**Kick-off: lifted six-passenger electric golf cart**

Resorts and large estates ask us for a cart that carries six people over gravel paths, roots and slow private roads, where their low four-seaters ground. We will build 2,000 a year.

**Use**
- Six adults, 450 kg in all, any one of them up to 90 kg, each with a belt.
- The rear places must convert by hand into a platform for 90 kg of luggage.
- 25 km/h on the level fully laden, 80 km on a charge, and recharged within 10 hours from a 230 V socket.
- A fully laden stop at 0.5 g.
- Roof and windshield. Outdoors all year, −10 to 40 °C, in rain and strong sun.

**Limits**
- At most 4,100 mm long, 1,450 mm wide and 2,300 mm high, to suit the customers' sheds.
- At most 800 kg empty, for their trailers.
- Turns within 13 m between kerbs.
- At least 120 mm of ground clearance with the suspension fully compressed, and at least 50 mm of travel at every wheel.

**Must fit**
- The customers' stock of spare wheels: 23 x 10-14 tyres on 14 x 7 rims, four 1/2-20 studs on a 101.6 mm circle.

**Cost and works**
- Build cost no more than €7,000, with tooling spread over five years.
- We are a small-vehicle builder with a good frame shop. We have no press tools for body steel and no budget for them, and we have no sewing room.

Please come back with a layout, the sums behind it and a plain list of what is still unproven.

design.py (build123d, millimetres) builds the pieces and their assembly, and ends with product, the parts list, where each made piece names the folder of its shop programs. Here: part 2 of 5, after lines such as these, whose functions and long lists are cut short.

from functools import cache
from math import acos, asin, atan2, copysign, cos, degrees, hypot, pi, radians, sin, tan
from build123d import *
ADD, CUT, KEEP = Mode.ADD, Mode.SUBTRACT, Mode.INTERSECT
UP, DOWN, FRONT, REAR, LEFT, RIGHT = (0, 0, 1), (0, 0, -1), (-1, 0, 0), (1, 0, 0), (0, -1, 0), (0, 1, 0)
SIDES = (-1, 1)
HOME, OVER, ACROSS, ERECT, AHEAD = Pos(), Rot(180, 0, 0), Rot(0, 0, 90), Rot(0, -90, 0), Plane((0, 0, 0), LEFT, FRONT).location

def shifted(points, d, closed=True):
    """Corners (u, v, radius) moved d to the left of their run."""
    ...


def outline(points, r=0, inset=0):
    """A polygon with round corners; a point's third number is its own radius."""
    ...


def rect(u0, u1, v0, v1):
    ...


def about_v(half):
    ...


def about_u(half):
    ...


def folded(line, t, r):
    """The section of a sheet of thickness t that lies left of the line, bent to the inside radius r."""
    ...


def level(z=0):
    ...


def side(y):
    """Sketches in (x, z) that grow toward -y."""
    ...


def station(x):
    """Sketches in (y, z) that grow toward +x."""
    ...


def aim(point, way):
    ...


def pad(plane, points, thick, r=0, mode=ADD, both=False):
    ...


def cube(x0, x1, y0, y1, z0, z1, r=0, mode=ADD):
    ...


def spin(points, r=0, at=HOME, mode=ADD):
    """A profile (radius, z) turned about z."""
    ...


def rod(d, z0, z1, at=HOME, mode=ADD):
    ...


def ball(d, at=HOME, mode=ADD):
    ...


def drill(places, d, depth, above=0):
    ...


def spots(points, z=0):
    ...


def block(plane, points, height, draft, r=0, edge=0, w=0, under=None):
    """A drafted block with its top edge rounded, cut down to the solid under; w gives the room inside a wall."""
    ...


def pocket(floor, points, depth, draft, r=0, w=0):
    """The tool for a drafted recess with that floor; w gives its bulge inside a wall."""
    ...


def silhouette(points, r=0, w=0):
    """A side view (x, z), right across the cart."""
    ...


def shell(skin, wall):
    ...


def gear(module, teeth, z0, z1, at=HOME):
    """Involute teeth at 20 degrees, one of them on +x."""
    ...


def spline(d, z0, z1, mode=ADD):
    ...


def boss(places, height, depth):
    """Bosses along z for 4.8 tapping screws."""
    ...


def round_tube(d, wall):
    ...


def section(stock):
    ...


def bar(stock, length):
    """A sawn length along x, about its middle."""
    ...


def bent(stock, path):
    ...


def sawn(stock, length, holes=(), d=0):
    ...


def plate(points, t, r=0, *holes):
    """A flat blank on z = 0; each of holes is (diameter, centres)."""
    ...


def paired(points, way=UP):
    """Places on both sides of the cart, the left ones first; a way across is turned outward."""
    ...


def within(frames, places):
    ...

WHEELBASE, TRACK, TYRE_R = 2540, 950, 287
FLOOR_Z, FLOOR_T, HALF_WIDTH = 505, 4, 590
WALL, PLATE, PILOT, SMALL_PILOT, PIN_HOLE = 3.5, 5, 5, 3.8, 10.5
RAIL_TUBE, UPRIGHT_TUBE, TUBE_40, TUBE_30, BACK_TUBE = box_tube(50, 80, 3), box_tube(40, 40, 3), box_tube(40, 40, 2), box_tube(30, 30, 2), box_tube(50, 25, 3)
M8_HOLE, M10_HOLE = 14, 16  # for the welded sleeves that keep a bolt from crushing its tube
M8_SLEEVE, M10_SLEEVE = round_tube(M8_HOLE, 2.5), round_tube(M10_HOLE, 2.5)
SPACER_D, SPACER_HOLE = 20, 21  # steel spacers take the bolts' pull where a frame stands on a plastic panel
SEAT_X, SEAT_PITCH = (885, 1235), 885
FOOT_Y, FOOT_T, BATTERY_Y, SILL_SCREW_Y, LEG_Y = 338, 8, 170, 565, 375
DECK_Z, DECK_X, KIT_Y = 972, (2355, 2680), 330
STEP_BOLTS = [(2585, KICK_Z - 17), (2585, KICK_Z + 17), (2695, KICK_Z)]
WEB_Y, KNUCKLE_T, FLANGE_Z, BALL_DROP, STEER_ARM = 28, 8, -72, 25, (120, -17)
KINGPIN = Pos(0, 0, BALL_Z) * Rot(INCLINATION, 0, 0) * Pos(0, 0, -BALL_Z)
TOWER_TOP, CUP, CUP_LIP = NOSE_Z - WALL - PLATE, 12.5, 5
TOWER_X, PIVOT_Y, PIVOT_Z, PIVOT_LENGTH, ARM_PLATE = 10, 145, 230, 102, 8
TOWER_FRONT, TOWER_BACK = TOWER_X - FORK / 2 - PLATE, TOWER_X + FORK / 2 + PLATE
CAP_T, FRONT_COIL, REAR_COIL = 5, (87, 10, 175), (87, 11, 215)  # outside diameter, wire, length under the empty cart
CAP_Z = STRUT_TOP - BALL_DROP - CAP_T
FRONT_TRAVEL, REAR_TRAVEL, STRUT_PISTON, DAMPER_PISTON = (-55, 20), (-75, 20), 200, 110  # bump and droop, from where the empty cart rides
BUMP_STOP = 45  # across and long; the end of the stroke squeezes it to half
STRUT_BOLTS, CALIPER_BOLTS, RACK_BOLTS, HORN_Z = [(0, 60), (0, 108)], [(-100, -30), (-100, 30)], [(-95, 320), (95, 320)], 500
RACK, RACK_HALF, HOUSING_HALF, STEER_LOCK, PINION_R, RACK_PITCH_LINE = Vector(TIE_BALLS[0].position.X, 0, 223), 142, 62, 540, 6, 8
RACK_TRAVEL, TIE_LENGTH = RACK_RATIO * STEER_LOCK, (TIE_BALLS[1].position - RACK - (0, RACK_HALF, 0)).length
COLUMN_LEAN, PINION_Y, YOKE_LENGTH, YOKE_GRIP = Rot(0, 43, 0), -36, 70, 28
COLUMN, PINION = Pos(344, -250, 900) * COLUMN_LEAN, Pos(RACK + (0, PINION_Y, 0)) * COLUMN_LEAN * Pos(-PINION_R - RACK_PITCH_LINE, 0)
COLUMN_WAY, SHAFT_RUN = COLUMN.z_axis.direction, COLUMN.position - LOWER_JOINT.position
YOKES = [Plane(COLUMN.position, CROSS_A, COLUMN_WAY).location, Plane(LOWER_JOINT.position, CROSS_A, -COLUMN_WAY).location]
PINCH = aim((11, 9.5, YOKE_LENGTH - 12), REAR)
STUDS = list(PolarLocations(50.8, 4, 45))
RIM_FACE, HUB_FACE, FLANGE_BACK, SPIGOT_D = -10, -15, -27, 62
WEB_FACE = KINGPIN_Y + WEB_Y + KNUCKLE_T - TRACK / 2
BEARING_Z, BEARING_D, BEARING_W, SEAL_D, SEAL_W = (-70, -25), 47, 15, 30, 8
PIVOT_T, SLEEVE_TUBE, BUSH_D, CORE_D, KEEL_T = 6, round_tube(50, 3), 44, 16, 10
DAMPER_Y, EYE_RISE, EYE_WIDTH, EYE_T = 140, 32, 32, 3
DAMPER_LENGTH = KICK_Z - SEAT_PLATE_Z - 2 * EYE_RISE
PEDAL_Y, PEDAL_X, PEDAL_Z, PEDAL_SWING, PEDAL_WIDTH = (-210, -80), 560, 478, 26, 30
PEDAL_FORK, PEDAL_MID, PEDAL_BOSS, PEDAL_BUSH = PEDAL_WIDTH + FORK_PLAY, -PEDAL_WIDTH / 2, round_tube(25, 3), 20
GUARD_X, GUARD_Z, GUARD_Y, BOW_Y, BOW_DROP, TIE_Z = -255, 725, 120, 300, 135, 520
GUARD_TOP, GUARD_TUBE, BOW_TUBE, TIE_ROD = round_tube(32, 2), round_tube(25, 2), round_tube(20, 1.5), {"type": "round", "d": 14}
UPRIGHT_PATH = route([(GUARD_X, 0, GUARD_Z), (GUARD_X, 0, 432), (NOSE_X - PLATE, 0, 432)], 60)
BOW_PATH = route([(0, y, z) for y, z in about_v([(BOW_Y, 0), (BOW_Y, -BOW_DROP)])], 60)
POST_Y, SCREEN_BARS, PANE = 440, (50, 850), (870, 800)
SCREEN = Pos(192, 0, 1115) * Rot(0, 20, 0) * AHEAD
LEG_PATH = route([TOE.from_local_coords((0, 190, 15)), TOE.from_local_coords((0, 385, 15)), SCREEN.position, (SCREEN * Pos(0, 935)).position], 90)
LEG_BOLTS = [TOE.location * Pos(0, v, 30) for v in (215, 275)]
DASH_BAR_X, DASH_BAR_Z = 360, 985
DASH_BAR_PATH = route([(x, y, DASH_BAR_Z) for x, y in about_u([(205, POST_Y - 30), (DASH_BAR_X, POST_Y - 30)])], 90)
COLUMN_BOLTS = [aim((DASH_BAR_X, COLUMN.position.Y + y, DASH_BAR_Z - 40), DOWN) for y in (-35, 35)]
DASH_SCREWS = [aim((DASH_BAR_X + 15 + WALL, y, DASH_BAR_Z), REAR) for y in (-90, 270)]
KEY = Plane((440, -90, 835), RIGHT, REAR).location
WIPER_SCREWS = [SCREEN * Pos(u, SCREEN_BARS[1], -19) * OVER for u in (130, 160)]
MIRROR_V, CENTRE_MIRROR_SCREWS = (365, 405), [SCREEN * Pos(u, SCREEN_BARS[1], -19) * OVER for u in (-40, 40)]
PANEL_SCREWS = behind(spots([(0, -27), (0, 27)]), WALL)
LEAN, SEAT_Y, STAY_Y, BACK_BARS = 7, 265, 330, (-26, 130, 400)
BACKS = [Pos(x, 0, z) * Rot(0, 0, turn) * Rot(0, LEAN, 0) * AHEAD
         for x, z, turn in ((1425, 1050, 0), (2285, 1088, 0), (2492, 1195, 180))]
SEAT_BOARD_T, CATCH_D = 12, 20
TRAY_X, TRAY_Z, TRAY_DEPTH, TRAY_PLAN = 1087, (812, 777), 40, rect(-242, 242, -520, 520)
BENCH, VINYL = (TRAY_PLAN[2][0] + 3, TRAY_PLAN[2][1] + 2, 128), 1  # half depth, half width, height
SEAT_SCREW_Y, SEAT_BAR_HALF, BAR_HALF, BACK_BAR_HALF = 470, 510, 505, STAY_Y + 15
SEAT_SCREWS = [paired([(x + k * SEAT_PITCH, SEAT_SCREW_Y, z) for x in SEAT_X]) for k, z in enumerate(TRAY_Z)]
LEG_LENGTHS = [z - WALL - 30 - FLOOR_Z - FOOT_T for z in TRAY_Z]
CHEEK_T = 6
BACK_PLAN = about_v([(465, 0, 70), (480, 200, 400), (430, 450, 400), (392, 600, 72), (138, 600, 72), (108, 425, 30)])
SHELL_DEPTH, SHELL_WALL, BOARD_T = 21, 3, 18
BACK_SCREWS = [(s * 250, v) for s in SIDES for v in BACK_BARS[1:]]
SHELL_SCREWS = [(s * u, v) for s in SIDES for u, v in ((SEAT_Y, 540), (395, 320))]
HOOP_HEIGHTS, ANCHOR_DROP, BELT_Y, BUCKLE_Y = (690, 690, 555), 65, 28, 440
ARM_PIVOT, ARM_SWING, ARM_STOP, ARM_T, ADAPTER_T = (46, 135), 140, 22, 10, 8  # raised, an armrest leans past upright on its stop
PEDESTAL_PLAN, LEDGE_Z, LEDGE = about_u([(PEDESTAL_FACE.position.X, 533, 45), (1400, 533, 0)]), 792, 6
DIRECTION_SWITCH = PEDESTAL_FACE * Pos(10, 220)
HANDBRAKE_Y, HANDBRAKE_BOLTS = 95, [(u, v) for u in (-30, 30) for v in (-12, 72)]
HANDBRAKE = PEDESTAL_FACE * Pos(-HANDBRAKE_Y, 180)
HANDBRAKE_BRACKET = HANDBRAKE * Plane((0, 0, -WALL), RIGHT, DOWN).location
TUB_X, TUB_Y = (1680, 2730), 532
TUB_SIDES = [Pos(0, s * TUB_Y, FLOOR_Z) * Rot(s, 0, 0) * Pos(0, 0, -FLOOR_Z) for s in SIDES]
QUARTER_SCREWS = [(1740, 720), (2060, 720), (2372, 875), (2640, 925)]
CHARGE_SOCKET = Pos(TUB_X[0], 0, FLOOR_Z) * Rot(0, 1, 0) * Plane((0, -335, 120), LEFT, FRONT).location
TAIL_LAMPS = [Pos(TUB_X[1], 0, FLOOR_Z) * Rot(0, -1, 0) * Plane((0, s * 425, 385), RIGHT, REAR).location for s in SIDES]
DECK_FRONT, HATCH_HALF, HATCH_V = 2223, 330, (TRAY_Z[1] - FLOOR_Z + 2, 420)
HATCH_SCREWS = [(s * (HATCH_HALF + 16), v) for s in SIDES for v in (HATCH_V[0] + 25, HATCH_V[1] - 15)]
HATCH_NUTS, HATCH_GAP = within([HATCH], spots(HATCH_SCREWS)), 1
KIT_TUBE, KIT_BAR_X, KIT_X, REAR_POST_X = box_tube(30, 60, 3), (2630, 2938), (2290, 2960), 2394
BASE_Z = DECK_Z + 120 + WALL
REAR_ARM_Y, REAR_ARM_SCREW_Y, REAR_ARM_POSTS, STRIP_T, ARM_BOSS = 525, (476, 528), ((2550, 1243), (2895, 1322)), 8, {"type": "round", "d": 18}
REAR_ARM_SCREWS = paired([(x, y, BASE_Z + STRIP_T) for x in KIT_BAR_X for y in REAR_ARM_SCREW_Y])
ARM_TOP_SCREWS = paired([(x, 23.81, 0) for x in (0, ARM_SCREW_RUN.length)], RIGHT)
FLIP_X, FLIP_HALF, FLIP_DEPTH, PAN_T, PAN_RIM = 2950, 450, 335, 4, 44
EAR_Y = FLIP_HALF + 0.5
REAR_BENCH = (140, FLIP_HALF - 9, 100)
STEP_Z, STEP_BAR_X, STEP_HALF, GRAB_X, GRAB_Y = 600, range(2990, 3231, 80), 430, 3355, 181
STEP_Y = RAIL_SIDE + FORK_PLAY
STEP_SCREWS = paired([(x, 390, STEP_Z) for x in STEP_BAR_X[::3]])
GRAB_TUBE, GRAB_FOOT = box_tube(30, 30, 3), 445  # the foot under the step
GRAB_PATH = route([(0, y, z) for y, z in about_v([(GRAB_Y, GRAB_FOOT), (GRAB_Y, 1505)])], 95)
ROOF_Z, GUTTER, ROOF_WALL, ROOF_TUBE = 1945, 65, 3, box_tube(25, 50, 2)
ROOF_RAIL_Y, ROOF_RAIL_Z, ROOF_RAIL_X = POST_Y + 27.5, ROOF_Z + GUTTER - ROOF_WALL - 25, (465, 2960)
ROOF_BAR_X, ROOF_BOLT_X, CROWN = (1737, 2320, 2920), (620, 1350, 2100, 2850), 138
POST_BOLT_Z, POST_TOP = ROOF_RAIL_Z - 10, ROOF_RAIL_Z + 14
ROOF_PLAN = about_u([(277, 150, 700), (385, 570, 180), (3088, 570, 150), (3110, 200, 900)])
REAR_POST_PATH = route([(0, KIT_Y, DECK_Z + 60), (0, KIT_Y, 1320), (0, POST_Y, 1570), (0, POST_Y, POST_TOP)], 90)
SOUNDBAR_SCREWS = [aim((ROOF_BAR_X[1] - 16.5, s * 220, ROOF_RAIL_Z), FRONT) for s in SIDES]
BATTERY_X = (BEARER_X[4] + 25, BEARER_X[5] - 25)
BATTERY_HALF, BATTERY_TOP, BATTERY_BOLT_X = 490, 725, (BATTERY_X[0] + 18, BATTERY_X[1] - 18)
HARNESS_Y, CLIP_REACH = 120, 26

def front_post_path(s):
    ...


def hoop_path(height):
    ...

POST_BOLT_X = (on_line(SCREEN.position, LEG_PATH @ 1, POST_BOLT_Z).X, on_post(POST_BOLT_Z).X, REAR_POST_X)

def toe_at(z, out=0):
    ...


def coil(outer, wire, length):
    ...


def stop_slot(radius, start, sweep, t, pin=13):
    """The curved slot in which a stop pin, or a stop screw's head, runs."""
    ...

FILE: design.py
def make_guard_upright():
    with BuildPart() as p:
        bent(GUARD_TUBE, UPRIGHT_PATH)
        drill([aim((GUARD_X, 0, TIE_Z), RIGHT)], TIE_ROD["d"], 20, 20)
    return p.part


def make_guard_bow():
    with BuildPart() as p:
        bent(BOW_TUBE, BOW_PATH)
    return p.part


def make_guard_tie():
    with BuildPart() as p:
        rod(TIE_ROD["d"], -GUARD_Y - 14, GUARD_Y + 14, ERECT)
    return p.part


def post_bolt(k, y=0):
    return aim((POST_BOLT_X[k], y, POST_BOLT_Z), RIGHT)


def make_screen_leg():
    with BuildPart() as p:
        bent(TUBE_30, LEG_PATH)
        drill([*LEG_BOLTS, post_bolt(0, 15)], M8_HOLE, 30)
        drill([SCREEN * aim((15, v, 0), REAR) for v in MIRROR_V], PILOT, 30)
    return p.part


def make_screen_bar():
    return sawn(TUBE_30, 2 * POST_Y - 30)


def make_screen_header():
    with BuildPart() as p:
        bar(TUBE_30, 2 * POST_Y - 30)
        drill([(SCREEN * Pos(0, SCREEN_BARS[1])).inverse() * at for at in WIPER_SCREWS + CENTRE_MIRROR_SCREWS], PILOT, 8)
    return p.part


def make_dash_bar():
    with BuildPart() as p:
        bent(TUBE_30, DASH_BAR_PATH)
        drill(COLUMN_BOLTS, M8_HOLE, 60)
        drill(DASH_SCREWS, PILOT, 8)
    return p.part


@cache
def dash_skin(w):
    view = [(100, 1200), (265, 1200), (478, 965, 30), (440, 885, 40), (440, 760, 300), (480, 400), (100, 400)]
    with BuildPart() as p:
        add(block(station(200), about_v([(492, 420, 0), (484, 1030, 70), (270, 1088, 400)]), 320, 3, edge=16, w=w, under=silhouette(view, w=w)))
        for y0, y1 in ((-160, -20), (60, 340)):
            add(pocket(station(DASH_BAR_X + 15 + WALL), rect(y0, y1, 930, 1015), 120, 3, 15, w), mode=CUT)
    return p.part


def make_dash():
    with BuildPart() as p:
        shell(dash_skin, WALL)
        add(silhouette([(100, 1200), (202, 1200), (280, 838), toe_at(525, 4), (560, 535), (560, 380), (100, 380)]), mode=CUT)
        knees = [(-425, 400), (-425, 792, 40), (-312, 792, 15), (-312, 1052, 40), (-188, 1052, 40), (-188, 792, 15), (425, 792, 40), (425, 400)]
        add(block(station(385), knees, 150, 1), mode=CUT)
        drill(DASH_SCREWS, 7, 10)
        drill([KEY], 25, 10)
        drill(within([KEY], PANEL_SCREWS), 5.5, 5, 1)
    return p.part


# ---- Seats

def make_seat_foot():
    return plate(rect(-22, 22, STAY_Y - 30, LEG_Y + 22), FOOT_T, 5, (9, [(0, FOOT_Y)]))


def make_seat_cheek():
    """Welded along a front post, it leads the belts' pull down to the feet, beside the rails."""
    def point(v, out):
        at = (BACKS[0] * Pos(0, v, out)).position
        return at.X, at.Z
    (a, b), foot, bars, depth = SEAT_X, FLOOR_Z + FOOT_T, TRAY_Z[0] - WALL - 30, BACK_TUBE["h"]
    low, top = BACK_BARS[0] - 40, BACK_BARS[2] + 25
    with BuildPart() as p:
        pad(level(), [(a - 18, foot), (a + 20, foot), (b - 130, 680, 60), (b - 20, foot), (b + 20, foot), (1275, 620, 120), (1450, 725, 100), (*point(low, -100), 300), point(top, -50), point(top, -depth),
                      (*point(low, -depth), 0), (1345, 880, 60), (1335, bars, 30), (a - 18, bars)], CHEEK_T)
    return p.part


def make_front_leg():
    return sawn(TUBE_30, LEG_LENGTHS[0])


def make_middle_leg():
    return sawn(TUBE_30, LEG_LENGTHS[1])


def make_seat_bar():
    with BuildPart() as p:
        bar(TUBE_30, 2 * SEAT_BAR_HALF)
        drill(spots([(s * SEAT_SCREW_Y, 0) for s in SIDES], 15), PILOT, 2)
    return p.part


def make_right_post():
    with BuildPart() as p:
        bent(TUBE_30, front_post_path(1))
        drill([post_bolt(1, POST_Y + 15)], M8_HOLE, 30)
    return p.part


def make_left_post():
    return make_right_post().mirror(Plane.XZ)


@cache
def pedestal_skin(w):
    band = [(1168, 400), (1178, 640, 220), (1287, 758, 90), (1290, 800), (1500, 800), (1500, 400)]
    with BuildPart() as p:
        add(block(level(FLOOR_Z), PEDESTAL_PLAN, LEDGE_Z - FLOOR_Z, 1, edge=5, w=w))
        add(block(level(FLOOR_Z), shifted(PEDESTAL_PLAN, -LEDGE), TRAY_Z[0] - FLOOR_Z, 1, edge=8, w=w))
        add(block(level(FLOOR_Z), rect(1100, 1400, -537, 537), 300, 1, w=w, under=silhouette(band, w=w)))
    return p.part


def make_pedestal():
    with BuildPart() as p:
        shell(pedestal_skin, WALL)
        add(silhouette([(1203, 495), (1212, 630, 200), (1318, 745, 70), (1324, 830), (1450, 830), (1450, 495)]), mode=CUT)
        drill(SEAT_SCREWS[0], 7, 10)
        drill(within([HANDBRAKE], spots(HANDBRAKE_BOLTS)), 9, 10, 5)
        drill([DIRECTION_SWITCH, HANDBRAKE], 25, 10)
        drill(within([DIRECTION_SWITCH], PANEL_SCREWS), 5.5, 5, 1)
    return p.part


def make_handbrake_bracket():
    """A channel behind the pedestal's front, notched under its ledge and round the seat bar."""
    x, z = SEAT_X[0] - 15, TRAY_Z[0] - WALL - 30
    notch = [tuple((HANDBRAKE_BRACKET.inverse() * Pos(u, 0, v)).position)[::2] for u, v in ((x, z + 24), (x, z), (x + 28, z))]
    with BuildPart() as p:
        pad(station(-30), folded([(-52, 70), (-52, 0), (52, 0), (52, 70)], 4, 4), 160)
        add(silhouette([(-30, 0), (notch[0][0] - 22, 0), (notch[0][0] - 22, 12, 2), (notch[0][0], 12), *notch, (-30, 22)]), mode=KEEP)
        drill(spots([(v, u) for u, v in HANDBRAKE_BOLTS], 4), 9, 4)
        drill([Pos(0, 0, 4)], 30, 4)
    return p.part


@cache
def tray_skin(w):
    return block(level(), TRAY_PLAN, TRAY_DEPTH, 5, 50, 10, w)


TRAY_HOLES = [(x - TRAY_X, s * SEAT_SCREW_Y) for s in SIDES for x in SEAT_X]


def make_seat_tray():
    """Bottom up. Its holes drop over the ball heads of the screws below."""
    with BuildPart() as p:
        shell(tray_skin, WALL)
        drill(spots(TRAY_HOLES, TRAY_DEPTH), CATCH_D, 10)
    return p.part


def make_seat_board():
    """It spans the battery's opening, and holds the catches."""
    with BuildPart() as p:
        extrude(outline(TRAY_PLAN, 50, 16), SEAT_BOARD_T, UP)
        drill(spots(TRAY_HOLES, SEAT_BOARD_T), CATCH_D, SEAT_BOARD_T)
    return p.part

@cache
def cushion_skin(depth, half, height, w):
    """A cushion on z = 0, seamed into two bolsters, a centre strip and two stitched panels."""
    def form(w):
        return block(level(), rect(-depth, depth, -half, half), height, 3, 0.65 * height, 0.55 * height, w)
    strip, bolster = 52, half - 145
    with BuildPart() as p:
        add(form(w))
        add([pocket(level(-1), rect(-depth - 5, depth + 5, s * y - 2 - w, s * y + 2 + w), height + 2, 1) - form(3 + w) for s in SIDES for y in (strip, bolster)], mode=CUT)
        add([pocket(level(height - 3), rect(k * depth / 2 - 5, k * depth / 2 + 5, s * (strip + 16), s * (bolster - 16)), 8, 40, 2, w) for s in SIDES for k in (-1, 0, 1)], mode=CUT)
    return p.part


def make_seat_cover():
    """Vinyl-coated cloth, stretched over the foam's shape and bonded to it; its seams are pressed in."""
    return cushion_skin(*BENCH, 0) - cushion_skin(*BENCH, VINYL)


def make_seat_cushion():
    with BuildPart() as p:
        add(cushion_skin(*BENCH, VINYL))
        add(OVER * tray_skin(WALL))
        split(bisect_by=level(WALL + SEAT_BOARD_T - TRAY_DEPTH))
        add([at * Solid.make_cone(17, 15, 6) for at in spots(TRAY_HOLES, WALL + SEAT_BOARD_T - TRAY_DEPTH)], mode=CUT)
    return p.part


def back_bar(length):
    """The backrest's screws pass through its rear wall and bear on the front one."""
    screws = spots([(u, 0) for u, _ in BACK_SCREWS[::2]])
    with BuildPart() as p:
        bar(BACK_TUBE, length)
        drill(screws, 7, 0, 12.5)
        drill(screws, 13, 12.5)
    return p.part


def make_belt_bar():
    return sawn(BACK_TUBE, 2 * BAR_HALF, spots([(s * u, 0) for s in SIDES for u in (BELT_Y, BUCKLE_Y)]), M10_HOLE)


def make_belt_sleeve():
    return sawn(M10_SLEEVE, BACK_TUBE["h"])


def make_arm_bar():
    return back_bar(2 * BAR_HALF)


def make_back_bar():
    return back_bar(2 * BACK_BAR_HALF)


HOOP_BAR = {"type": "round", "d": 25}


def make_belt_hoop():
    with BuildPart() as p:
        bent(HOOP_BAR, hoop_path(HOOP_HEIGHTS[0]))
    return p.part


def make_rear_hoop():
    with BuildPart() as p:
        bent(HOOP_BAR, hoop_path(HOOP_HEIGHTS[2]))
    return p.part


def make_anchor_plate():
    return plate(rect(-56, 56, -20, 20), 10, 6, (10, [(s * BELT_Y, 0) for s in SIDES]))


def make_arm_adapter():
    u, v = ARM_PIVOT
    return plate([(-32, BACK_BARS[0] - 32, 8), (8, BACK_BARS[0] - 32, 8), (22, 70, 60), (u + 26, v - 20, 15), (u + 26, v + 27, 22), (-32, v + 27, 8)], ADAPTER_T, 0, (PIN_HOLE, [ARM_PIVOT]), (8, [(u - ARM_STOP, v)]))


ARM_PAD = [(62, -18, 24), (330, -183, 19), (298, -228, 19), (2, -95, 24)]


def make_armrest_bar():
    with BuildPart() as p:
        rod(78, 0, ARM_T)
        pad(level(), [(-5, -25), (25, -10), (75, -60, 20), (300, -195, 5), (291, -209, 5), (35, -82, 20)], ARM_T)
        drill([Pos(0, 0, ARM_T)], PIN_HOLE, ARM_T)
        stop_slot(ARM_STOP, 180 - ARM_SWING, ARM_SWING, ARM_T)
    return p.part


def make_armrest_pad():
    with BuildPart() as p:
        add(block(level(ARM_T / 2), ARM_PAD, 29, 4, edge=14))
        mirror(about=level(ARM_T / 2))
        add(make_armrest_bar(), mode=CUT)
    return p.part


@cache
def back_skin(w):
    return Pos(0, 0, SHELL_DEPTH) * Rot(0, 180, 0) * block(level(), BACK_PLAN, SHELL_DEPTH, 8, edge=9, w=w)


def make_back_shell():
    with BuildPart() as p:
        shell(back_skin, SHELL_WALL)
        drill(spots(BACK_SCREWS + SHELL_SCREWS, 5), 7, 5)
    return p.part


def make_back_board():
    with BuildPart() as p:
        extrude(outline(BACK_PLAN, inset=13), BOARD_T, UP)
        drill(spots(BACK_SCREWS + SHELL_SCREWS, BOARD_T), 4.5, BOARD_T)
    return p.part


@cache
def backrest_skin(w):
    """Two bucket backs, each with bolsters, a stitched centre panel and a headrest, on a low bridge."""
    wedge = Solid.extrude(station(-300) * outline([(-50, -10), (-50, 132), (200, 132, 900), (520, 108), (520, -10)], 0, w), (600, 0, 0))
    with BuildPart() as one:
        add(block(level(), about_v([(200, 0, 70), (215, 200, 400), (160, 490, 80)]), 150, 6, edge=50, w=w, under=wedge))
        add(block(level(), about_v([(168, 330, 66), (127, 600, 72)]), 100, 6, edge=52, w=w))
        add(pocket(level(80), about_v([(100, -60), (90, 424)]), 60, 28, 24, w), mode=CUT)
        for k in range(4):
            add(block(level(60), rect(-130, 130, 40 + 94 * k - 18 * (k == 0), 128 + 94 * k), 32, 12, 22, 12, w))
        add(block(level(60), about_v([(112, 414), (92, 574)]), 66, 14, 52, 30, w))
    with BuildPart() as p:
        add([Pos(s * SEAT_Y, 0) * one.part for s in SIDES])
        add(block(level(), rect(-130, 130, 4, 420), 50, 6, 30, 18, w))
    return p.part


def make_backrest():
    return backrest_skin(VINYL)


def make_backrest_cover():
    return backrest_skin(0) - make_backrest()


# ---- Rear body

@cache
def tub_skin(w):
    with BuildPart() as p:
        add(block(level(FLOOR_Z), rect(TUB_X[0], 2400, -TUB_Y, TUB_Y), TRAY_Z[1] - FLOOR_Z, 1, 25, 10, w))
        add(block(level(FLOOR_Z), rect(TUB_X[0] - 10, TUB_X[0] + 30, -400, 400), 40, 3, 8, 6, w))
    return p.part


def make_tub():
    """Kick panel and battery bay; the battery passes through its top, which is open toward the controller."""
    with BuildPart() as p:
        shell(tub_skin, WALL)
        add(silhouette([(2140, 495), (2235, 640), (2238, 790), (2500, 790), (2500, 495)]), mode=CUT)
        add(block(level(760), rect(BATTERY_X[0] - 8, BATTERY_X[1] + 8, -BATTERY_HALF - 8, BATTERY_HALF + 8), 30, 2, 15), mode=CUT)
        add(block(level(760), rect(BATTERY_X[0], 2300, -420, 420), 30, 2, 15), mode=CUT)
        drill(SEAT_SCREWS[1], 7, 10)
        drill(quarter_screws(QUARTER_SCREWS[:2]), 5.5, 10)
        drill([CHARGE_SOCKET], 25, 10)
        drill(within([CHARGE_SOCKET], PANEL_SCREWS), 5.5, 5, 1)
    return p.part


@cache
def deck_skin(w):
    return block(level(FLOOR_Z), rect(DECK_FRONT, TUB_X[1], -TUB_Y, TUB_Y), DECK_Z - FLOOR_Z, 1, 32, 14, w)


def make_deck():
    with BuildPart() as p:
        shell(deck_skin, WALL)
        add(silhouette([(2200, 495), (2200, TRAY_Z[1]), (2690, TRAY_Z[1]), (2705, 670), (2800, 670), (2800, 495)]), mode=CUT)
        drill(paired([(x, KIT_Y, DECK_Z) for x in DECK_X]), SPACER_HOLE, 10)
        drill([Pos(REAR_POST_X, 0, DECK_Z)], 20, 10)
        drill(quarter_screws(QUARTER_SCREWS[2:]) + tail_screws(), 5.5, 10)
        drill(TAIL_LAMPS, 20, 10)
        pad(station(2200), about_v([(HATCH_HALF + 4, 760), (HATCH_HALF, FLOOR_Z + HATCH_V[1], 15)]), 60, mode=CUT)
        drill(HATCH_NUTS, 9, 10)
    return p.part


def make_hatch():
    """Behind the middle bench: the way to the fuses and the control plate."""
    return plate(rect(-HATCH_HALF - 30, HATCH_HALF + 30, HATCH_V[0], HATCH_V[1] + 15), 2, 10, (6.6, HATCH_SCREWS))


def quarter_screws(points):
    return [at * aim((x, -s * WALL, z), (0, -s, 0)) for at, s in zip(TUB_SIDES, SIDES) for x, z in points]


def tail_screws():
    return within(TAIL_LAMPS, [Pos(s * 45, 0, -WALL) * OVER for s in SIDES])


QUARTER_DEPTH, FLARE_DEPTH = 40, 70


@cache
def quarter_skin(w):
    panel = [(1668, 400, 0), (1668, 832, 35), (2190, 978, 400), (2715, 980, 35), (2790, 760, 60), (2790, 400, 0)]
    flare = [(2030, 400, 0), (2305, 822, 35), (2788, 812, 30), (2832, 400, 0)]
    scoop = [(1745, 585), (1785, 570), (2098, 560, 25), (2300, 858, 22), (2085, 866), (2085, 860), (2250, 846, 45), (2078, 596, 45)]
    with BuildPart() as p:
        add(block(level(), panel, QUARTER_DEPTH, 4, edge=24, w=w))
        add(block(level(), flare, FLARE_DEPTH, 14, edge=9, w=w))
        add(pocket(level(QUARTER_DEPTH - 11), scoop, 12, 45, 2, w), mode=CUT)
        add(pocket(level(QUARTER_DEPTH - 5), [(2428, 902), (2408, 846), (2725, 840), (2708, 898)], 6, 30, 4, w), mode=CUT)
    return p.part


def make_left_quarter():
    with BuildPart() as p:
        shell(quarter_skin, WALL)
        add(block(level(-1), [(1600, 300), (1600, 513), (2226, 513), (2368, 724, 50), (2672, 714, 50), (2792, 482), (2900, 482), (2900, 300)], 80, 1), mode=CUT)
        boss(spots(QUARTER_SCREWS), QUARTER_DEPTH - 2, QUARTER_DEPTH - WALL)
    return p.part


def make_right_quarter():
    return make_left_quarter().mirror(Plane.XY)


def make_kit_runner():
    return sawn(KIT_TUBE, KIT_X[1] - KIT_X[0], spots([(x - sum(KIT_X) / 2, 0) for x in DECK_X]), M8_HOLE)


def make_kit_bar():
    with BuildPart() as p:
        bar(KIT_TUBE, 2 * REAR_ARM_SCREW_Y[1] + 36)
        drill(spots([(s * y, 0) for s in SIDES for y in REAR_ARM_SCREW_Y], 30), ARM_BOSS["d"], 60)
    return p.part


def make_arm_boss():
    """Welded through a kit bar and tapped M8. It stands up through the plastic base, so that the armrest is screwed steel to steel."""
    length = KIT_TUBE["h"] + WALL
    with BuildPart() as p:
        bar(ARM_BOSS, length)
        drill([aim((length / 2, 0, 0), REAR)], 8, 24)
        drill([aim((length / 2, 0, 0), REAR)], 6.8, 30)
    return p.part


def make_rear_post():
    with BuildPart() as p:
        bent(TUBE_30, REAR_POST_PATH)
        drill([aim((0, POST_Y + 15, POST_BOLT_Z), RIGHT)], M8_HOLE, 30)
    return p.part


def make_back_support():
    """The bars of the middle and rear backrests lie on its two leaning edges."""
    def edge(row, v):
        point = (BACKS[row] * Pos(0, v, -25)).position
        return point.X, point.Z
    with BuildPart() as p:
        pad(level(), [(2325, DECK_Z + 20), edge(1, -60), edge(1, 430), edge(2, 428), edge(2, -60), (2445, 1110, 15), (2445, DECK_Z + 20)], PLATE)
        pad(level(), [(2350, 1130), (2372, 1400), (2405, 1400), (2430, 1130)], PLATE, 12, CUT)
    return p.part


@cache
def seat_base_skin(w):
    plan = about_u([(2456, 562, 50), (3038, 562, 28), (3038, 490, 16), (3000, 465, 10)])
    flank = Plane(Pos(0, -555, 990) * Rot(-2, 0, 0) * Pos(0, 0, -990) * Plane.XZ.location)
    swoosh = pocket(flank, [(2520, 1120), (2790, 1028, 700), (2968, 1018, 12), (2976, 1120)], 12, 25, 2, w)
    with BuildPart() as p:
        add(block(level(990), plan, BASE_Z - 990, 2, edge=6, w=w))
        add([swoosh, swoosh.mirror(Plane.XZ)], mode=CUT)
    return p.part


def make_seat_base():
    with BuildPart() as p:
        shell(seat_base_skin, WALL)
        for s in SIDES:
            pad(station(2440), [(s * (KIT_Y - 22), 980), (s * (KIT_Y - 19), DECK_Z + 64), (s * (KIT_Y + 19), DECK_Z + 64), (s * (KIT_Y + 22), 980)], 40, mode=CUT)
        drill(REAR_ARM_SCREWS, ARM_BOSS["d"] + 2, 15)
    return p.part


def make_arm_strip():
    """The turned-over seat rests on the tab behind its hinge. The wide holes set the hinge's side play."""
    x, y = REAR_ARM_POSTS[0][0] - 30, REAR_ARM_Y + 28
    return plate([(x, y), (x, EAR_Y), (FLIP_X + 36, EAR_Y, 0), (FLIP_X + 36, EAR_Y - 14), (FLIP_X + 66, EAR_Y - 14), (FLIP_X + 66, y)], STRIP_T, 6, (10, [(x, y) for x in KIT_BAR_X for y in REAR_ARM_SCREW_Y]))


def make_hinge_ear():
    return plate(about_v([(20, STRIP_T - PAN_RIM / 2), (15, 15, 12)]), PLATE, 0, (PIN_HOLE, [(0, 0)]))


def arm_post(k):
    length = REAR_ARM_POSTS[k][1] - BASE_Z - STRIP_T
    return sawn(TUBE_40, length, [aim((length / 2 - 12, 0, 0), RIGHT)], PILOT)


def make_short_arm_post():
    return arm_post(0)


def make_tall_arm_post():
    return arm_post(1)


@cache
def arm_top_skin(w):
    view = [(-150, -80), (-150, 42), (190, 92, 700), (480, 0), (480, -80)]
    return block(level(-40), rect(-80, 422, -24.5, 24.5), 150, 1, 16, 10, w, silhouette(view, w=w))


def make_arm_top():
    with BuildPart() as p:
        shell(arm_top_skin, WALL)
        add(silhouette([(-100, -60), (-100, 18), (0, -22, 60), (190, 40, 300), (440, -36), (440, -60)]), mode=CUT)
        drill(ARM_TOP_SCREWS, 7, 8, 2)
    return p.part


def make_flip_pan():
    """Carries the rear cushion, and turned over it is a cargo deck for 110 kg: its front and rear lips span the width."""
    r, inner = PAN_RIM / 2, FLIP_HALF - 3 * PAN_T
    back, top, bend = -r - 2, r - STRIP_T, 2 * PAN_T + 1
    with BuildPart() as p:
        pad(station(bend - FLIP_DEPTH), folded([(-FLIP_HALF, top), (-FLIP_HALF, -r), (FLIP_HALF, -r), (FLIP_HALF, top)], PAN_T, PAN_T), FLIP_DEPTH + r)
        add(silhouette([(-FLIP_DEPTH, -r), (back - bend, -r), (back - bend, bend - r), (14, bend - r, 11), (14, top, 11), (-FLIP_DEPTH, top)]), mode=KEEP)
        pad(side(0), folded([(-FLIP_DEPTH, top), (-FLIP_DEPTH, -r), (back, -r), (back, top)], PAN_T, PAN_T), inner, both=True)
        drill([aim((0, 0, 0), RIGHT)], PIN_HOLE, FLIP_HALF, FLIP_HALF)
    return p.part


def make_rear_cushion():
    return cushion_skin(*REAR_BENCH, VINYL)


def make_rear_cover():
    return cushion_skin(*REAR_BENCH, 0) - make_rear_cushion()


def make_step_plate():
    end, (a, b) = GRAB_X - 15, STEP_BAR_X[::3]
    return plate([(2555, 562, 8), (2555, 636, 8), (2740, 636, 30), (2860, 500, 40), (2945, 500, 15), (a - 30, STEP_Z - WALL - 30), (b + 30, STEP_Z - WALL - 30), (b + 45, 505, 10), (end, 505), (end, GRAB_FOOT),
                  (b + 45, GRAB_FOOT, 80), (3050, 470, 80), (2960, 420, 90), (2850, 420, 90), (2715, 562, 40)], 8, 0, (11, STEP_BOLTS))


def make_step_bar():
    with BuildPart() as p:
        bar(TUBE_30, 2 * STEP_HALF)
        drill(spots([(at.position.Y, 0) for at in STEP_SCREWS[::2]], 15), PILOT, 2)
    return p.part


def make_grab_bar():
    return sawn(KIT_TUBE, 2 * STEP_Y)


def make_grab_rail():
    with BuildPart() as p:
        bent(GRAB_TUBE, GRAB_PATH)
    return p.part


def make_grab_rung():
    return sawn(TUBE_30, 2 * GRAB_Y - 30)


def make_hitch_plate():
    return plate(rect(15 - GRAB_Y, GRAB_Y - 15, -50, 50), PLATE, 0, (14, [(s * u, v) for s in SIDES for u in (70, 125) for v in (-25, 25)]))


def make_licence_plate_holder():
    return plate(rect(15 - GRAB_Y, GRAB_Y - 15, -30, 30), PLATE, 0, (7, [(s * 89, 0) for s in SIDES]))  # 7 inch plate holes


@cache
def step_skin(w):
    """A tread on two lower wings."""
    with BuildPart() as p:
        add(block(level(512), about_u([(2905, 528, 45), (3255, 528, 110), (3332, 230, 300)]), STEP_Z - 512, 9, edge=16, w=w))
        add(block(level(512), about_u([(2960, 515, 30), (3338, 548, 30)]), 66, 9, edge=10, w=w))
    return p.part


STEP_RIBS = [(x, 470 - max(x - 3180, 0) * 2) for x in range(2960, 3290, 20)]


def step_ribs():
    return [block(level(STEP_Z - 0.5), rect(x - 1.5, x + 1.5, -half, half), 3.5, 5) for x, half in STEP_RIBS]


def make_step():
    with BuildPart() as p:
        shell(step_skin, WALL)
        add(step_ribs())
        drill(STEP_SCREWS, 7, 10)
    return p.part


# ---- Roof

def blend(part, radius, w):
    """Rounds all creases above z = 0, on the skin that lies w under the outside."""
    normals = {}
    for face in part.faces():
        for edge in face.edges().filter_by(lambda e: e.length > 0.01 and (e @ 0.5).Z > 1):
            normals.setdefault(edge, []).append(face.normal_at(edge @ 0.5))
    creases = {edge: part.is_inside(edge @ 0.5 + (n[0] - n[-1]).normalized() * 0.2) for edge, n in normals.items() if n[0].dot(n[-1]) < 0.995}
    for hollow in set(creases.values()):
        fillet([edge for edge in creases if creases[edge] == hollow], radius + (w if hollow else -w))


@cache
def canopy_skin(w):
    """A rim with four drains, a gutter, a crown, and a ridge with two grooves at each end."""
    middle, reach, flat, low, high = 1690, 1390, 835, 58, 122
    def hump(rise):
        return silhouette([(middle + x, *k) for x, *k in about_v([(reach, 0), (reach, low + rise), (flat, high + rise, 1500)])], w=w)
    groove = Pos(-reach, 0, low + 6) * Rot(0, -degrees(atan2(high - low, reach - flat)), 0)
    with BuildPart() as p:
        add(block(level(), ROOF_PLAN, 98, 3, edge=42, w=w))
        add(pocket(level(GUTTER), shifted(ROOF_PLAN, -83), 40, 42, w=w), mode=CUT)
        add(block(level(GUTTER - 10), rect(440, 2940, -458, 458), 75, 55, 130, 0, w, hump(0)))
        add(block(level(GUTTER - 10), rect(470, 2910, -370, 370), 95, 58, 170, 0, w, hump(CROWN - high)))
        # The grooves stop short of the ridge's ends
        add([pocket(Plane(Pos(middle, 0) * Rot(0, 0, turn) * groove), rect(285, 440, s * 70, s * 120), 14, 55, 20, w) for turn in (0, 180) for s in SIDES], mode=CUT)
        blend(p.part, 26, w)
        for x, y, turn in ((375, 385, -22), (3040, 478, 218)):
            for s in SIDES:
                drain = Pos(x, s * y, GUTTER + 25) * Rot(0, 0, s * turn) * Rot(0, 90, 0)  # its floor lies 3 under the gutter's
                rod(2 * (28 + w), -88, 70, drain, CUT)
                ball(2 * (28 + w), drain * Pos(0, 0, 70), CUT)
        blend(p.part, 24, w)
    return p.part


def canopy_bolts():
    """Drawn only snug, and kept so by lock nuts. They slide in wide holes of the rails as the canopy grows in the sun; the crown bolt is the fixed point."""
    return paired([(x, ROOF_RAIL_Y, ROOF_Z + GUTTER) for x in ROOF_BOLT_X])


def make_canopy():
    with BuildPart() as p:
        shell(canopy_skin, ROOF_WALL)
        drill([Pos(0, 0, -ROOF_Z) * at for at in canopy_bolts()] + [Pos(ROOF_BAR_X[0], 0, CROWN)], 9, 10)
    return p.part


def make_roof_rail():
    middle = sum(ROOF_RAIL_X) / 2
    with BuildPart() as p:
        bar(ROOF_TUBE, ROOF_RAIL_X[1] - ROOF_RAIL_X[0])
        drill(spots([(x - middle, 0) for x in ROOF_BOLT_X], 25), 15, 50)
        drill([aim((x - middle, 12.5, POST_BOLT_Z - ROOF_RAIL_Z), RIGHT) for x in POST_BOLT_X], M8_HOLE, 25)
    return p.part

def make_roof_sleeve():
    return sawn(M8_SLEEVE, ROOF_TUBE["w"])


def make_roof_bar():
    with BuildPart() as p:
        bar(ROOF_TUBE, 2 * ROOF_RAIL_Y - 25)
        drill([Pos(0, 0, 25)], 9, 50)
        drill([aim((at.position.Y, 12.5, 0), RIGHT) for at in SOUNDBAR_SCREWS], PILOT, 2)
    return p.part


ROOF_SPACER_TUBE = round_tube(20, 5)


def make_roof_spacer():
    return sawn(ROOF_SPACER_TUBE, CROWN - GUTTER)


# ---- Bought parts, modelled by their outsides

def fastener(size):
    kind, thread = size.split()
    d, *length = map(float, thread.lstrip("M").split("x"))
    flats = {6: 10, 8: 13, 10: 16, 12: 18, 20: 30}.get(d)
    with BuildPart() as p:
        if kind == "DIN137":
            spin(rect(5.25, 10, 0, 0.5))
        elif kind == "TAPPING":
            spin([(0, -length[0]), (0.1 * d, -length[0]), (d / 2, 0.8 * d - length[0]), (d / 2, 0), (0.95 * d, 0), (0.95 * d, 0.48 * d), (0.63 * d, 0.83 * d), (0, 0.83 * d)])
        elif kind == "ISO4762":
            spin([(0, -length[0]), (d / 2, -length[0]), (d / 2, 0), (flats / 2, 0), (flats / 2, d), (0, d)])
        else:
            with BuildSketch():
                RegularPolygon(flats / 2, 6, major_radius=False)
            extrude(amount=0.64 * d if kind == "ISO4017" else 0.85 * d)
            if kind == "ISO4017":
                rod(d, -length[0], 0)
            else:
                rod(0.9 * flats, 0, 1.15 * d)
                rod(d, 0, 2 * d, mode=CUT)
    return p.part


BEAD_SEAT = 177.4


def make_tyre():
    with BuildPart() as p:
        spin(about_u([(BEAD_SEAT, 89), (196.2, 89), (198, 103, 4), (226, 118, 25), (268, 106, 26), (279, 40, 150)]))
        lugs = []
        for k, (z0, z1) in enumerate(((-118, -83), (-76, -43), (-36, -3), (3, 36), (43, 76), (83, 118))):
            face = outline(about_u([(240, 117), (274, 111, 28), (TYRE_R, 40, 150)])) & outline(rect(200, 300, z0, z1))
            lug = Solid.revolve(Plane.XZ * face, 7.5, Axis.Z)
            lugs += [Rot(0, 0, 10 * i + 5 * (k % 2) - 3.75) * lug for i in range(36)]
        add(lugs)
    return p.part


def make_rim():
    with BuildPart() as p:
        spin([(196, 89), (196, 99), (180, 99), (168, 86), (166, 50), (155, 35), (155, -40), (169, -60), (171, -92), (182, -99), (196, -99), (196, -89), (BEAD_SEAT, -89), (BEAD_SEAT, 89)])
        spin([(SPIGOT_D / 2 + 0.1, RIM_FACE), (72, RIM_FACE), (72, 22), (SPIGOT_D / 2 + 0.1, 30)])
        add([Rot(0, 0, 60 * k + 12) * Solid.extrude(side(y) * outline([(55, 5), (172, 62), (172, 90), (140, 84), (55, 36)]), (0, -12, 0)) for k in range(6) for y in (-7, 19)])
        drill(within(STUDS, [Pos(0, 0, 60)]), 30, 48)
        drill(within(STUDS, [Pos(0, 0, 20)]), 13.5, 40)
        rod(9, 0, 28, Rot(0, 0, 42) * aim((163, 0, 48), (-0.5, 0, 1)))  # valve
    return p.part


def make_hub_cap():
    with BuildPart() as p:
        spin([(28.5, 14), (SPIGOT_D / 2 + 0.1, 14), (SPIGOT_D / 2 + 0.1, 30), (33, 30), (33, 52, 5), (0, 52), (0, 49), (28.5, 49)])
    return p.part


def make_wheel_stud():
    with BuildPart() as p:
        spin([(0, -4), (10, -4), (10, 0), (6.5, 0), (6.5, 12), (6.35, 12), (6.35, 53), (0, 53)])
    return p.part


def make_wheel_nut():
    with BuildPart() as p:
        with BuildSketch():
            RegularPolygon(9.5, 6, major_radius=False)
        extrude(amount=20)
        spin([(0, 20), (9, 20), (9, 28, 7), (0, 28)])
        rod(12.7, 0, 20, mode=CUT)
    return p.part


def make_bearing_cone():
    return coil(34, 4.5, BEARING_W)


def make_bearing_cup():
    return coil(BEARING_D, 6.45, BEARING_W)


def make_hub_seal():
    with BuildPart() as p:
        spin([(SEAL_D / 2 - 0.2, 5), (17, 1), (17, 0), (BEARING_D / 2 + 0.1, 0), (BEARING_D / 2 + 0.1, SEAL_W), (20.5, SEAL_W), (20.5, 2.5), (18, 2.5), (16.5, 6.5)])
    return p.part


def make_grease_cap():
    """Tapped into the hub's bore, it shuts the outer bearing in"""
    r = BEARING_D / 2 + 0.1
    with BuildPart() as p:
        spin([(r - 1, -8), (r - 0.5, -8), (r, -7), (r, 0), (r + 2, 0), (r + 2, 2), (r, 2), (r, 17, 6), (0, 17), (0, 16), (r - 1, 16, 5)])
    return p.part


def make_spindle_washer():
    return coil(34, 6.5, 3)


def make_spindle_nut():
    with BuildPart() as p:
        with BuildSketch():
            RegularPolygon(15, 6, major_radius=False)
        extrude(amount=8)
        rod(28, 8, 13)
        rod(20, 0, 13, mode=CUT)
        add([Rot(0, 0, 60 * k) * Pos(0, 0, 11) * Box(32, 4.5, 6, mode=Mode.PRIVATE) for k in range(3)], mode=CUT)
    return p.part


def make_split_pin():
    """With its legs spread behind the nut."""
    with BuildPart() as p:
        rod(3.7, -15, 16)
        add(Pos(0, 0, 18) * Rot(90, 0, 0) * Solid.make_torus(2.8, 0.9))
        pad(side(1), about_v([(1.5, -14.2), (7, -15), (7, -16.8), (0.1, -16)]), 2)
    return p.part


def make_caliper():
    with BuildPart() as p:
        cube(-140, -80, -48, 48, -84, -32, 14)
        cube(-114, -86, -44, 44, WEB_FACE, -84, 12)
        rod(226, -56.3, -49.7, mode=CUT)
        drill([Pos(u, v, WEB_FACE) * OVER for u, v in CALIPER_BOLTS], 10, 22)
    return p.part


def make_ball_cup():
    with BuildPart() as p:
        spin([(0, -CUP - 24), (6, -CUP - 24), (6, -CUP), (18, -CUP), (18, 2), (12, CUP_LIP), (0, CUP_LIP)])
        ball(20.1, mode=CUT)
    return p.part


def make_ball_stud():
    with BuildPart() as p:
        spin([(0, 0), (5.5, 0), (5.5, 8.5), (8, 19), (10, 21), (10, BALL_DROP), (6, BALL_DROP), (6, BALL_DROP + 24), (0, BALL_DROP + 24)])
        ball(20)
    return p.part


def make_bush(d=BUSH_D, core=CORE_D):
    return Rot(0, 90, 0) * Pos(0, 0, 0.5 - PIVOT_LENGTH / 2) * coil(d + 0.4, (d - core) / 2 + 0.15, PIVOT_LENGTH - 1)


def make_pedal_bush():
    return Pos(0, 0, 0.2 - PEDAL_WIDTH / 2) * coil(PEDAL_BUSH + 0.04, 1.97, PEDAL_WIDTH - 0.4)


def make_pedal_core():
    return Pos(0, 0, -PEDAL_WIDTH / 2) * coil(16, 2.9, PEDAL_WIDTH)


def make_bush_core(d=CORE_D):
    return Rot(0, 90, 0) * Pos(0, 0, -PIVOT_LENGTH / 2) * coil(d, d / 2 - 6.1, PIVOT_LENGTH)


def damper_tube(z0, cap, spring, piston, travel):
    """A damper's tube with its spring seat; the piston's room limits the stroke."""
    seat, top = cap - spring, cap - 6 + travel[0] - BUMP_STOP / 2
    rod(50, z0, top)
    spin([(0, seat - 5), (45, seat - 5), (45, seat), (32, seat), (32, seat + 6), (0, seat + 6)])
    rod(34, piston + travel[0], piston + travel[1] + 10, mode=CUT)
    rod(18.1, piston, top, mode=CUT)


def damper_rod(piston, top):
    with BuildPart() as p:
        spin([(0, piston), (16.95, piston), (16.95, piston + 10), (9, piston + 10), (9, top), (0, top)])
        drill([Pos(0, 0, top)], 12, 20)
    return p.part


STRUT_HOLES = [KINGPIN.inverse() * aim((x, WEB_Y, z), RIGHT) for x, z in STRUT_BOLTS]


def make_strut():
    with BuildPart() as p:
        add(KINGPIN.inverse() * Solid.extrude(level(44) * outline(rect(-20, 20, -25, WEB_Y), 4), (0, 0, 84)))
        damper_tube(50, CAP_Z, FRONT_COIL[2], STRUT_PISTON, FRONT_TRAVEL)
        drill(STRUT_HOLES, 12, 22)
    return p.part


def make_strut_rod():
    return damper_rod(STRUT_PISTON, CAP_Z - 6)


REAR_CAP_Z = DAMPER_LENGTH - 38


def damper_eye():
    rod(30, 0.2 - EYE_WIDTH / 2, EYE_WIDTH / 2 - 0.2, aim((0, 0, 0), RIGHT))
    rod(20, 0, 33)
    drill([aim((0, 0, 0), RIGHT)], 10.1, 20, 20)


def make_damper():
    with BuildPart() as p:
        damper_eye()
        damper_tube(30, REAR_CAP_Z, REAR_COIL[2], DAMPER_PISTON, REAR_TRAVEL)
    return p.part


def make_damper_rod():
    return damper_rod(DAMPER_PISTON, REAR_CAP_Z - 6)


def make_damper_eye():
    with BuildPart() as p:
        damper_eye()
        rod(12, 33, 33 + 25)
    return p.part


def make_bump_stop():
    """It grips a damper's rod, under the spring cap"""
    with BuildPart() as p:
        spin([(8.8, -6), (BUMP_STOP / 2, -6), (BUMP_STOP / 2, -6 - BUMP_STOP / 2), (16, -6 - BUMP_STOP, 3), (8.8, -6 - BUMP_STOP)])
    return p.part


def make_guard_plug():
    with BuildPart() as p:
        spin([(0, -12), (14.02, -12), (14.02, 0), (16, 0), (16, 9, 8), (0, 9)])
    return p.part


def plug(stock):
    face = section(stock)
    with BuildPart() as p:
        extrude(Face(face.outer_wire()), 4, UP)
        extrude(Face(face.inner_wires()[0].offset_2d(0.02)), 12, DOWN)
    return p.part


def make_harness_clip():
    with BuildPart() as p:
        cube(-8, 8, 0, CLIP_REACH + 10, -3, 0)
        rod(32, -8, 8, Pos(0, 0, -17) * ERECT)
        rod(26, -8, 8, Pos(0, 0, -17) * ERECT, CUT)
        drill([Pos(0, CLIP_REACH)], 7, 3)
    return p.part


def make_grommet():
    with BuildPart() as p:
        spin([(14, -2), (23, -2), (23, 0), (20, 0), (20, FLOOR_T), (23, FLOOR_T), (23, FLOOR_T + 2), (14, FLOOR_T + 2)])
    return p.part


def make_sealing_washer():
    return coil(16, 3.8, 2)


def make_hatch_nut():
    """As set, with its bulge behind the wall."""
    with BuildPart() as p:
        spin([(3, HATCH_GAP), (6.5, HATCH_GAP), (6.5, 0), (4.48, 0), (4.48, -WALL), (6, -WALL), (6, -WALL - 1.5), (4.48, -WALL - 1.5), (4.48, -12), (3, -12)])
    return p.part


def make_panel_spacer():
    return coil(SPACER_D, 5.5, WALL)


def make_roof_washer():
    return coil(24, 7.8, 2)


def make_panel_washer():
    return coil(22, 7.7, 2)


def make_rack_housing():
    back, along = TOWER_BACK, aim(RACK, RIGHT)
    with BuildPart() as p:
        rod(46, -HOUSING_HALF, HOUSING_HALF, along)
        rod(40, -30, 60, PINION)
        rod(64, 15, 110, aim(RACK + (62, 0, 5), RIGHT))  # assist motor
        cube(RACK.X, RACK.X + 60, 15, 50, RACK.Z - 12, RACK.Z + 20)
        pad(side(45), [(back, 290), (RACK.X - 15, RACK.Z), (RACK.X + 15, RACK.Z + 10), (back + 12, 332), (back, 332)], 45)
        pad(station(back), rect(-110, 110, 305, 335), 12, 10)
        rod(22.1, -HOUSING_HALF, HOUSING_HALF, along, CUT)
        rod(20.1, -24, 60, PINION, CUT)
        rod(30, 30, 36, PINION, CUT)
        drill([aim((back + 12, y, z), REAR) for y, z in RACK_BOLTS], 9, 12)
    return p.part


def make_rack():
    with BuildPart() as p:
        for s in SIDES:
            spin([(0, 0), (11, 0), (11, HOUSING_HALF + RACK_TRAVEL), (16, HOUSING_HALF + RACK_TRAVEL), (16, RACK_HALF - 18), (5, RACK_HALF - 16), (5, RACK_HALF), (0, RACK_HALF)], at=aim((0, 0, 0), (0, s, 0)))
            ball(20, Pos(0, s * RACK_HALF))
        teeth = [(PINION_R - depth, pi * (k + s / 4) + s * depth * tan(radians(20))) for k in range(-20, 21) for s in SIDES for depth in (0.7, -1.25)[::-s]]
        pad(Plane(Pos(-RACK) * PINION), [(0, teeth[0][1]), *teeth, (0, teeth[-1][1])], 50, mode=CUT, both=True)
    return p.part


def stub():
    """A shaft's splined end, in its yoke's frame. The pinch bolt lies in its groove."""
    with BuildPart() as p:
        spline(14, YOKE_LENGTH - YOKE_GRIP, YOKE_LENGTH)
        drill([PINCH], 8.4, 30)
    return p.part


def make_pinion():
    with BuildPart() as p:
        gear(1, 2 * PINION_R, -22, 22)
        spin([(0, 22), (10, 22), (10, 30.1), (14.9, 30.1), (14.9, 35.9), (10, 35.9), (10, 65), (0, 65)])
        add(PINION.inverse() * YOKES[1] * stub())
    return p.part


def make_tie_rod():
    """From the rack's ball at the origin along x to the knuckle's."""
    with BuildPart() as p:
        spin([(0, -5.5), (12, -5.5), (15, 0), (15, 16), (7, 22), (7, TIE_LENGTH - 12), (0, TIE_LENGTH - 12)], at=Rot(0, 90, 0))
        spin([(0, -CUP), (16, -CUP), (16, 2), (12, CUP_LIP), (0, CUP_LIP)], at=Pos(TIE_LENGTH, 0))
        ball(20.1, mode=CUT)
        ball(20.1, Pos(TIE_LENGTH, 0), CUT)
    return p.part


def yoke(at):
    """A fork about its pin along x, with its shaft along z."""
    add(at * Solid.extrude(side(8) * outline(about_v([(14, 27), (14, -8), (21, -8), (21, 28), (11, 42)])), (0, -16, 0)))
    drill([at * aim((0, 0, 0), REAR)], 10.1, 25, 25)


def make_yoke():
    """Its slit socket is drawn shut by the pinch bolt."""
    with BuildPart() as p:
        yoke(HOME)
        rod(26, 36, YOKE_LENGTH)
        cube(-11, 11, 0, 18, YOKE_LENGTH - 22, YOKE_LENGTH, 2)
        cube(11, 14, 0, 18, YOKE_LENGTH - 22, YOKE_LENGTH, mode=CUT)
        spline(14.06, YOKE_LENGTH - YOKE_GRIP - 1, YOKE_LENGTH, CUT)
        cube(-1, 1, 0, 18, YOKE_LENGTH - YOKE_GRIP, YOKE_LENGTH, mode=CUT)
        drill([PINCH], 8.4, 11)
        drill([PINCH], 8, 30)
    return p.part


def make_lower_shaft():
    """From the lower joint along z."""
    with BuildPart() as p:
        rod(18, 34, SHAFT_RUN.length - 34)
        rod(24, 220, SHAFT_RUN.length - 34)
        yoke(HOME)
        yoke(Pos(0, 0, SHAFT_RUN.length) * OVER)
    return p.part


def make_cross():
    with BuildPart() as p:
        for way in (REAR, RIGHT):
            rod(10, -21, 21, aim((0, 0, 0), way))
            rod(14, -13.9, 13.9, aim((0, 0, 0), way))
    return p.part


def make_column_shaft():
    with BuildPart() as p:
        add(COLUMN.inverse() * YOKES[0] * stub())
        spin([(0, YOKE_LENGTH), (10, YOKE_LENGTH), (10, 100), (14, 100), (14, 106), (10, 106), (10, 455), (0, 455)])
        spline(14, 455, 519)
        rod(12, 519, 537)
    return p.part


POD = Pos(-46, 0, 370) * Rot(0, -90, 0)
POD_SCREWS = spots([(-46, -28), (-46, 28)], 4)


def make_column():
    """Jacket with its foot, gaiter, shroud and switch stalk."""
    gaiter = [(54 - 1.2 * k - 6 * (k % 2), 180 + 9 * k) for k in range(11)]
    with BuildPart() as p:
        spin([(0, 52), (20, 52), (20, 180), *gaiter, (42, 300), (46, 302), (46, 420), (52, 424), (52, 448), (0, 448)])
        cube(-46, 0, -42, 42, 310, 405, 8)
        rod(14, 40, 150, aim((0, 0, 400), (0.1, -1, 0.25)))
        for s in SIDES:
            foot = rect(DASH_BAR_X - 15, DASH_BAR_X + 65, COLUMN.position.Y + s * 12, COLUMN.position.Y + s * 48)
            add(COLUMN.inverse() * Solid.extrude(level(DASH_BAR_Z - 40) * outline(foot, 4), (0, 0, 25)))
        rod(20.1, 0, 460, mode=CUT)
        rod(54, 0, YOKE_LENGTH + 4, mode=CUT)
        rod(30, 99.9, 106.1, mode=CUT)
        drill(within([COLUMN.inverse()], COLUMN_BOLTS), 9, 25)
        drill(within([POD], POD_SCREWS), SMALL_PILOT, 22)
    return p.part


def make_horn():
    with BuildPart() as p:
        spin([(0, -20), (4, -20), (4, 0), (12, 0), (12, 10), (38, 16), (38, 32, 4), (20, 38), (0, 38)])
    return p.part


def make_instrument_pod():
    with BuildPart() as p:
        cube(-58, 30, -40, 40, 0, 4, 6)
        cube(-10, 25, -16, 16, 4, 30, 6)
        add(Pos(48, 0, 68) * Rot(0, -58, 0) * block(level(), rect(-68, 68, -85, 85), 62, 16, 32, 10))
        drill(POD_SCREWS, 5.5, 4)
    return p.part

def make_steering_wheel():
    with BuildPart() as p:
        add(Solid.make_torus(162, 15, level(573)))
        spin([(0, 455), (36, 455), (46, 505), (46, 520), (0, 520)])
        for turn in (0, 100, -100):
            add(Rot(0, 0, turn) * Solid.extrude(side(20) * outline([(30, 505), (70, 512), (160, 565), (160, 577), (66, 526), (30, 520)]), (0, -40, 0)))
        spline(14.06, 455, 520, CUT)
    return p.part
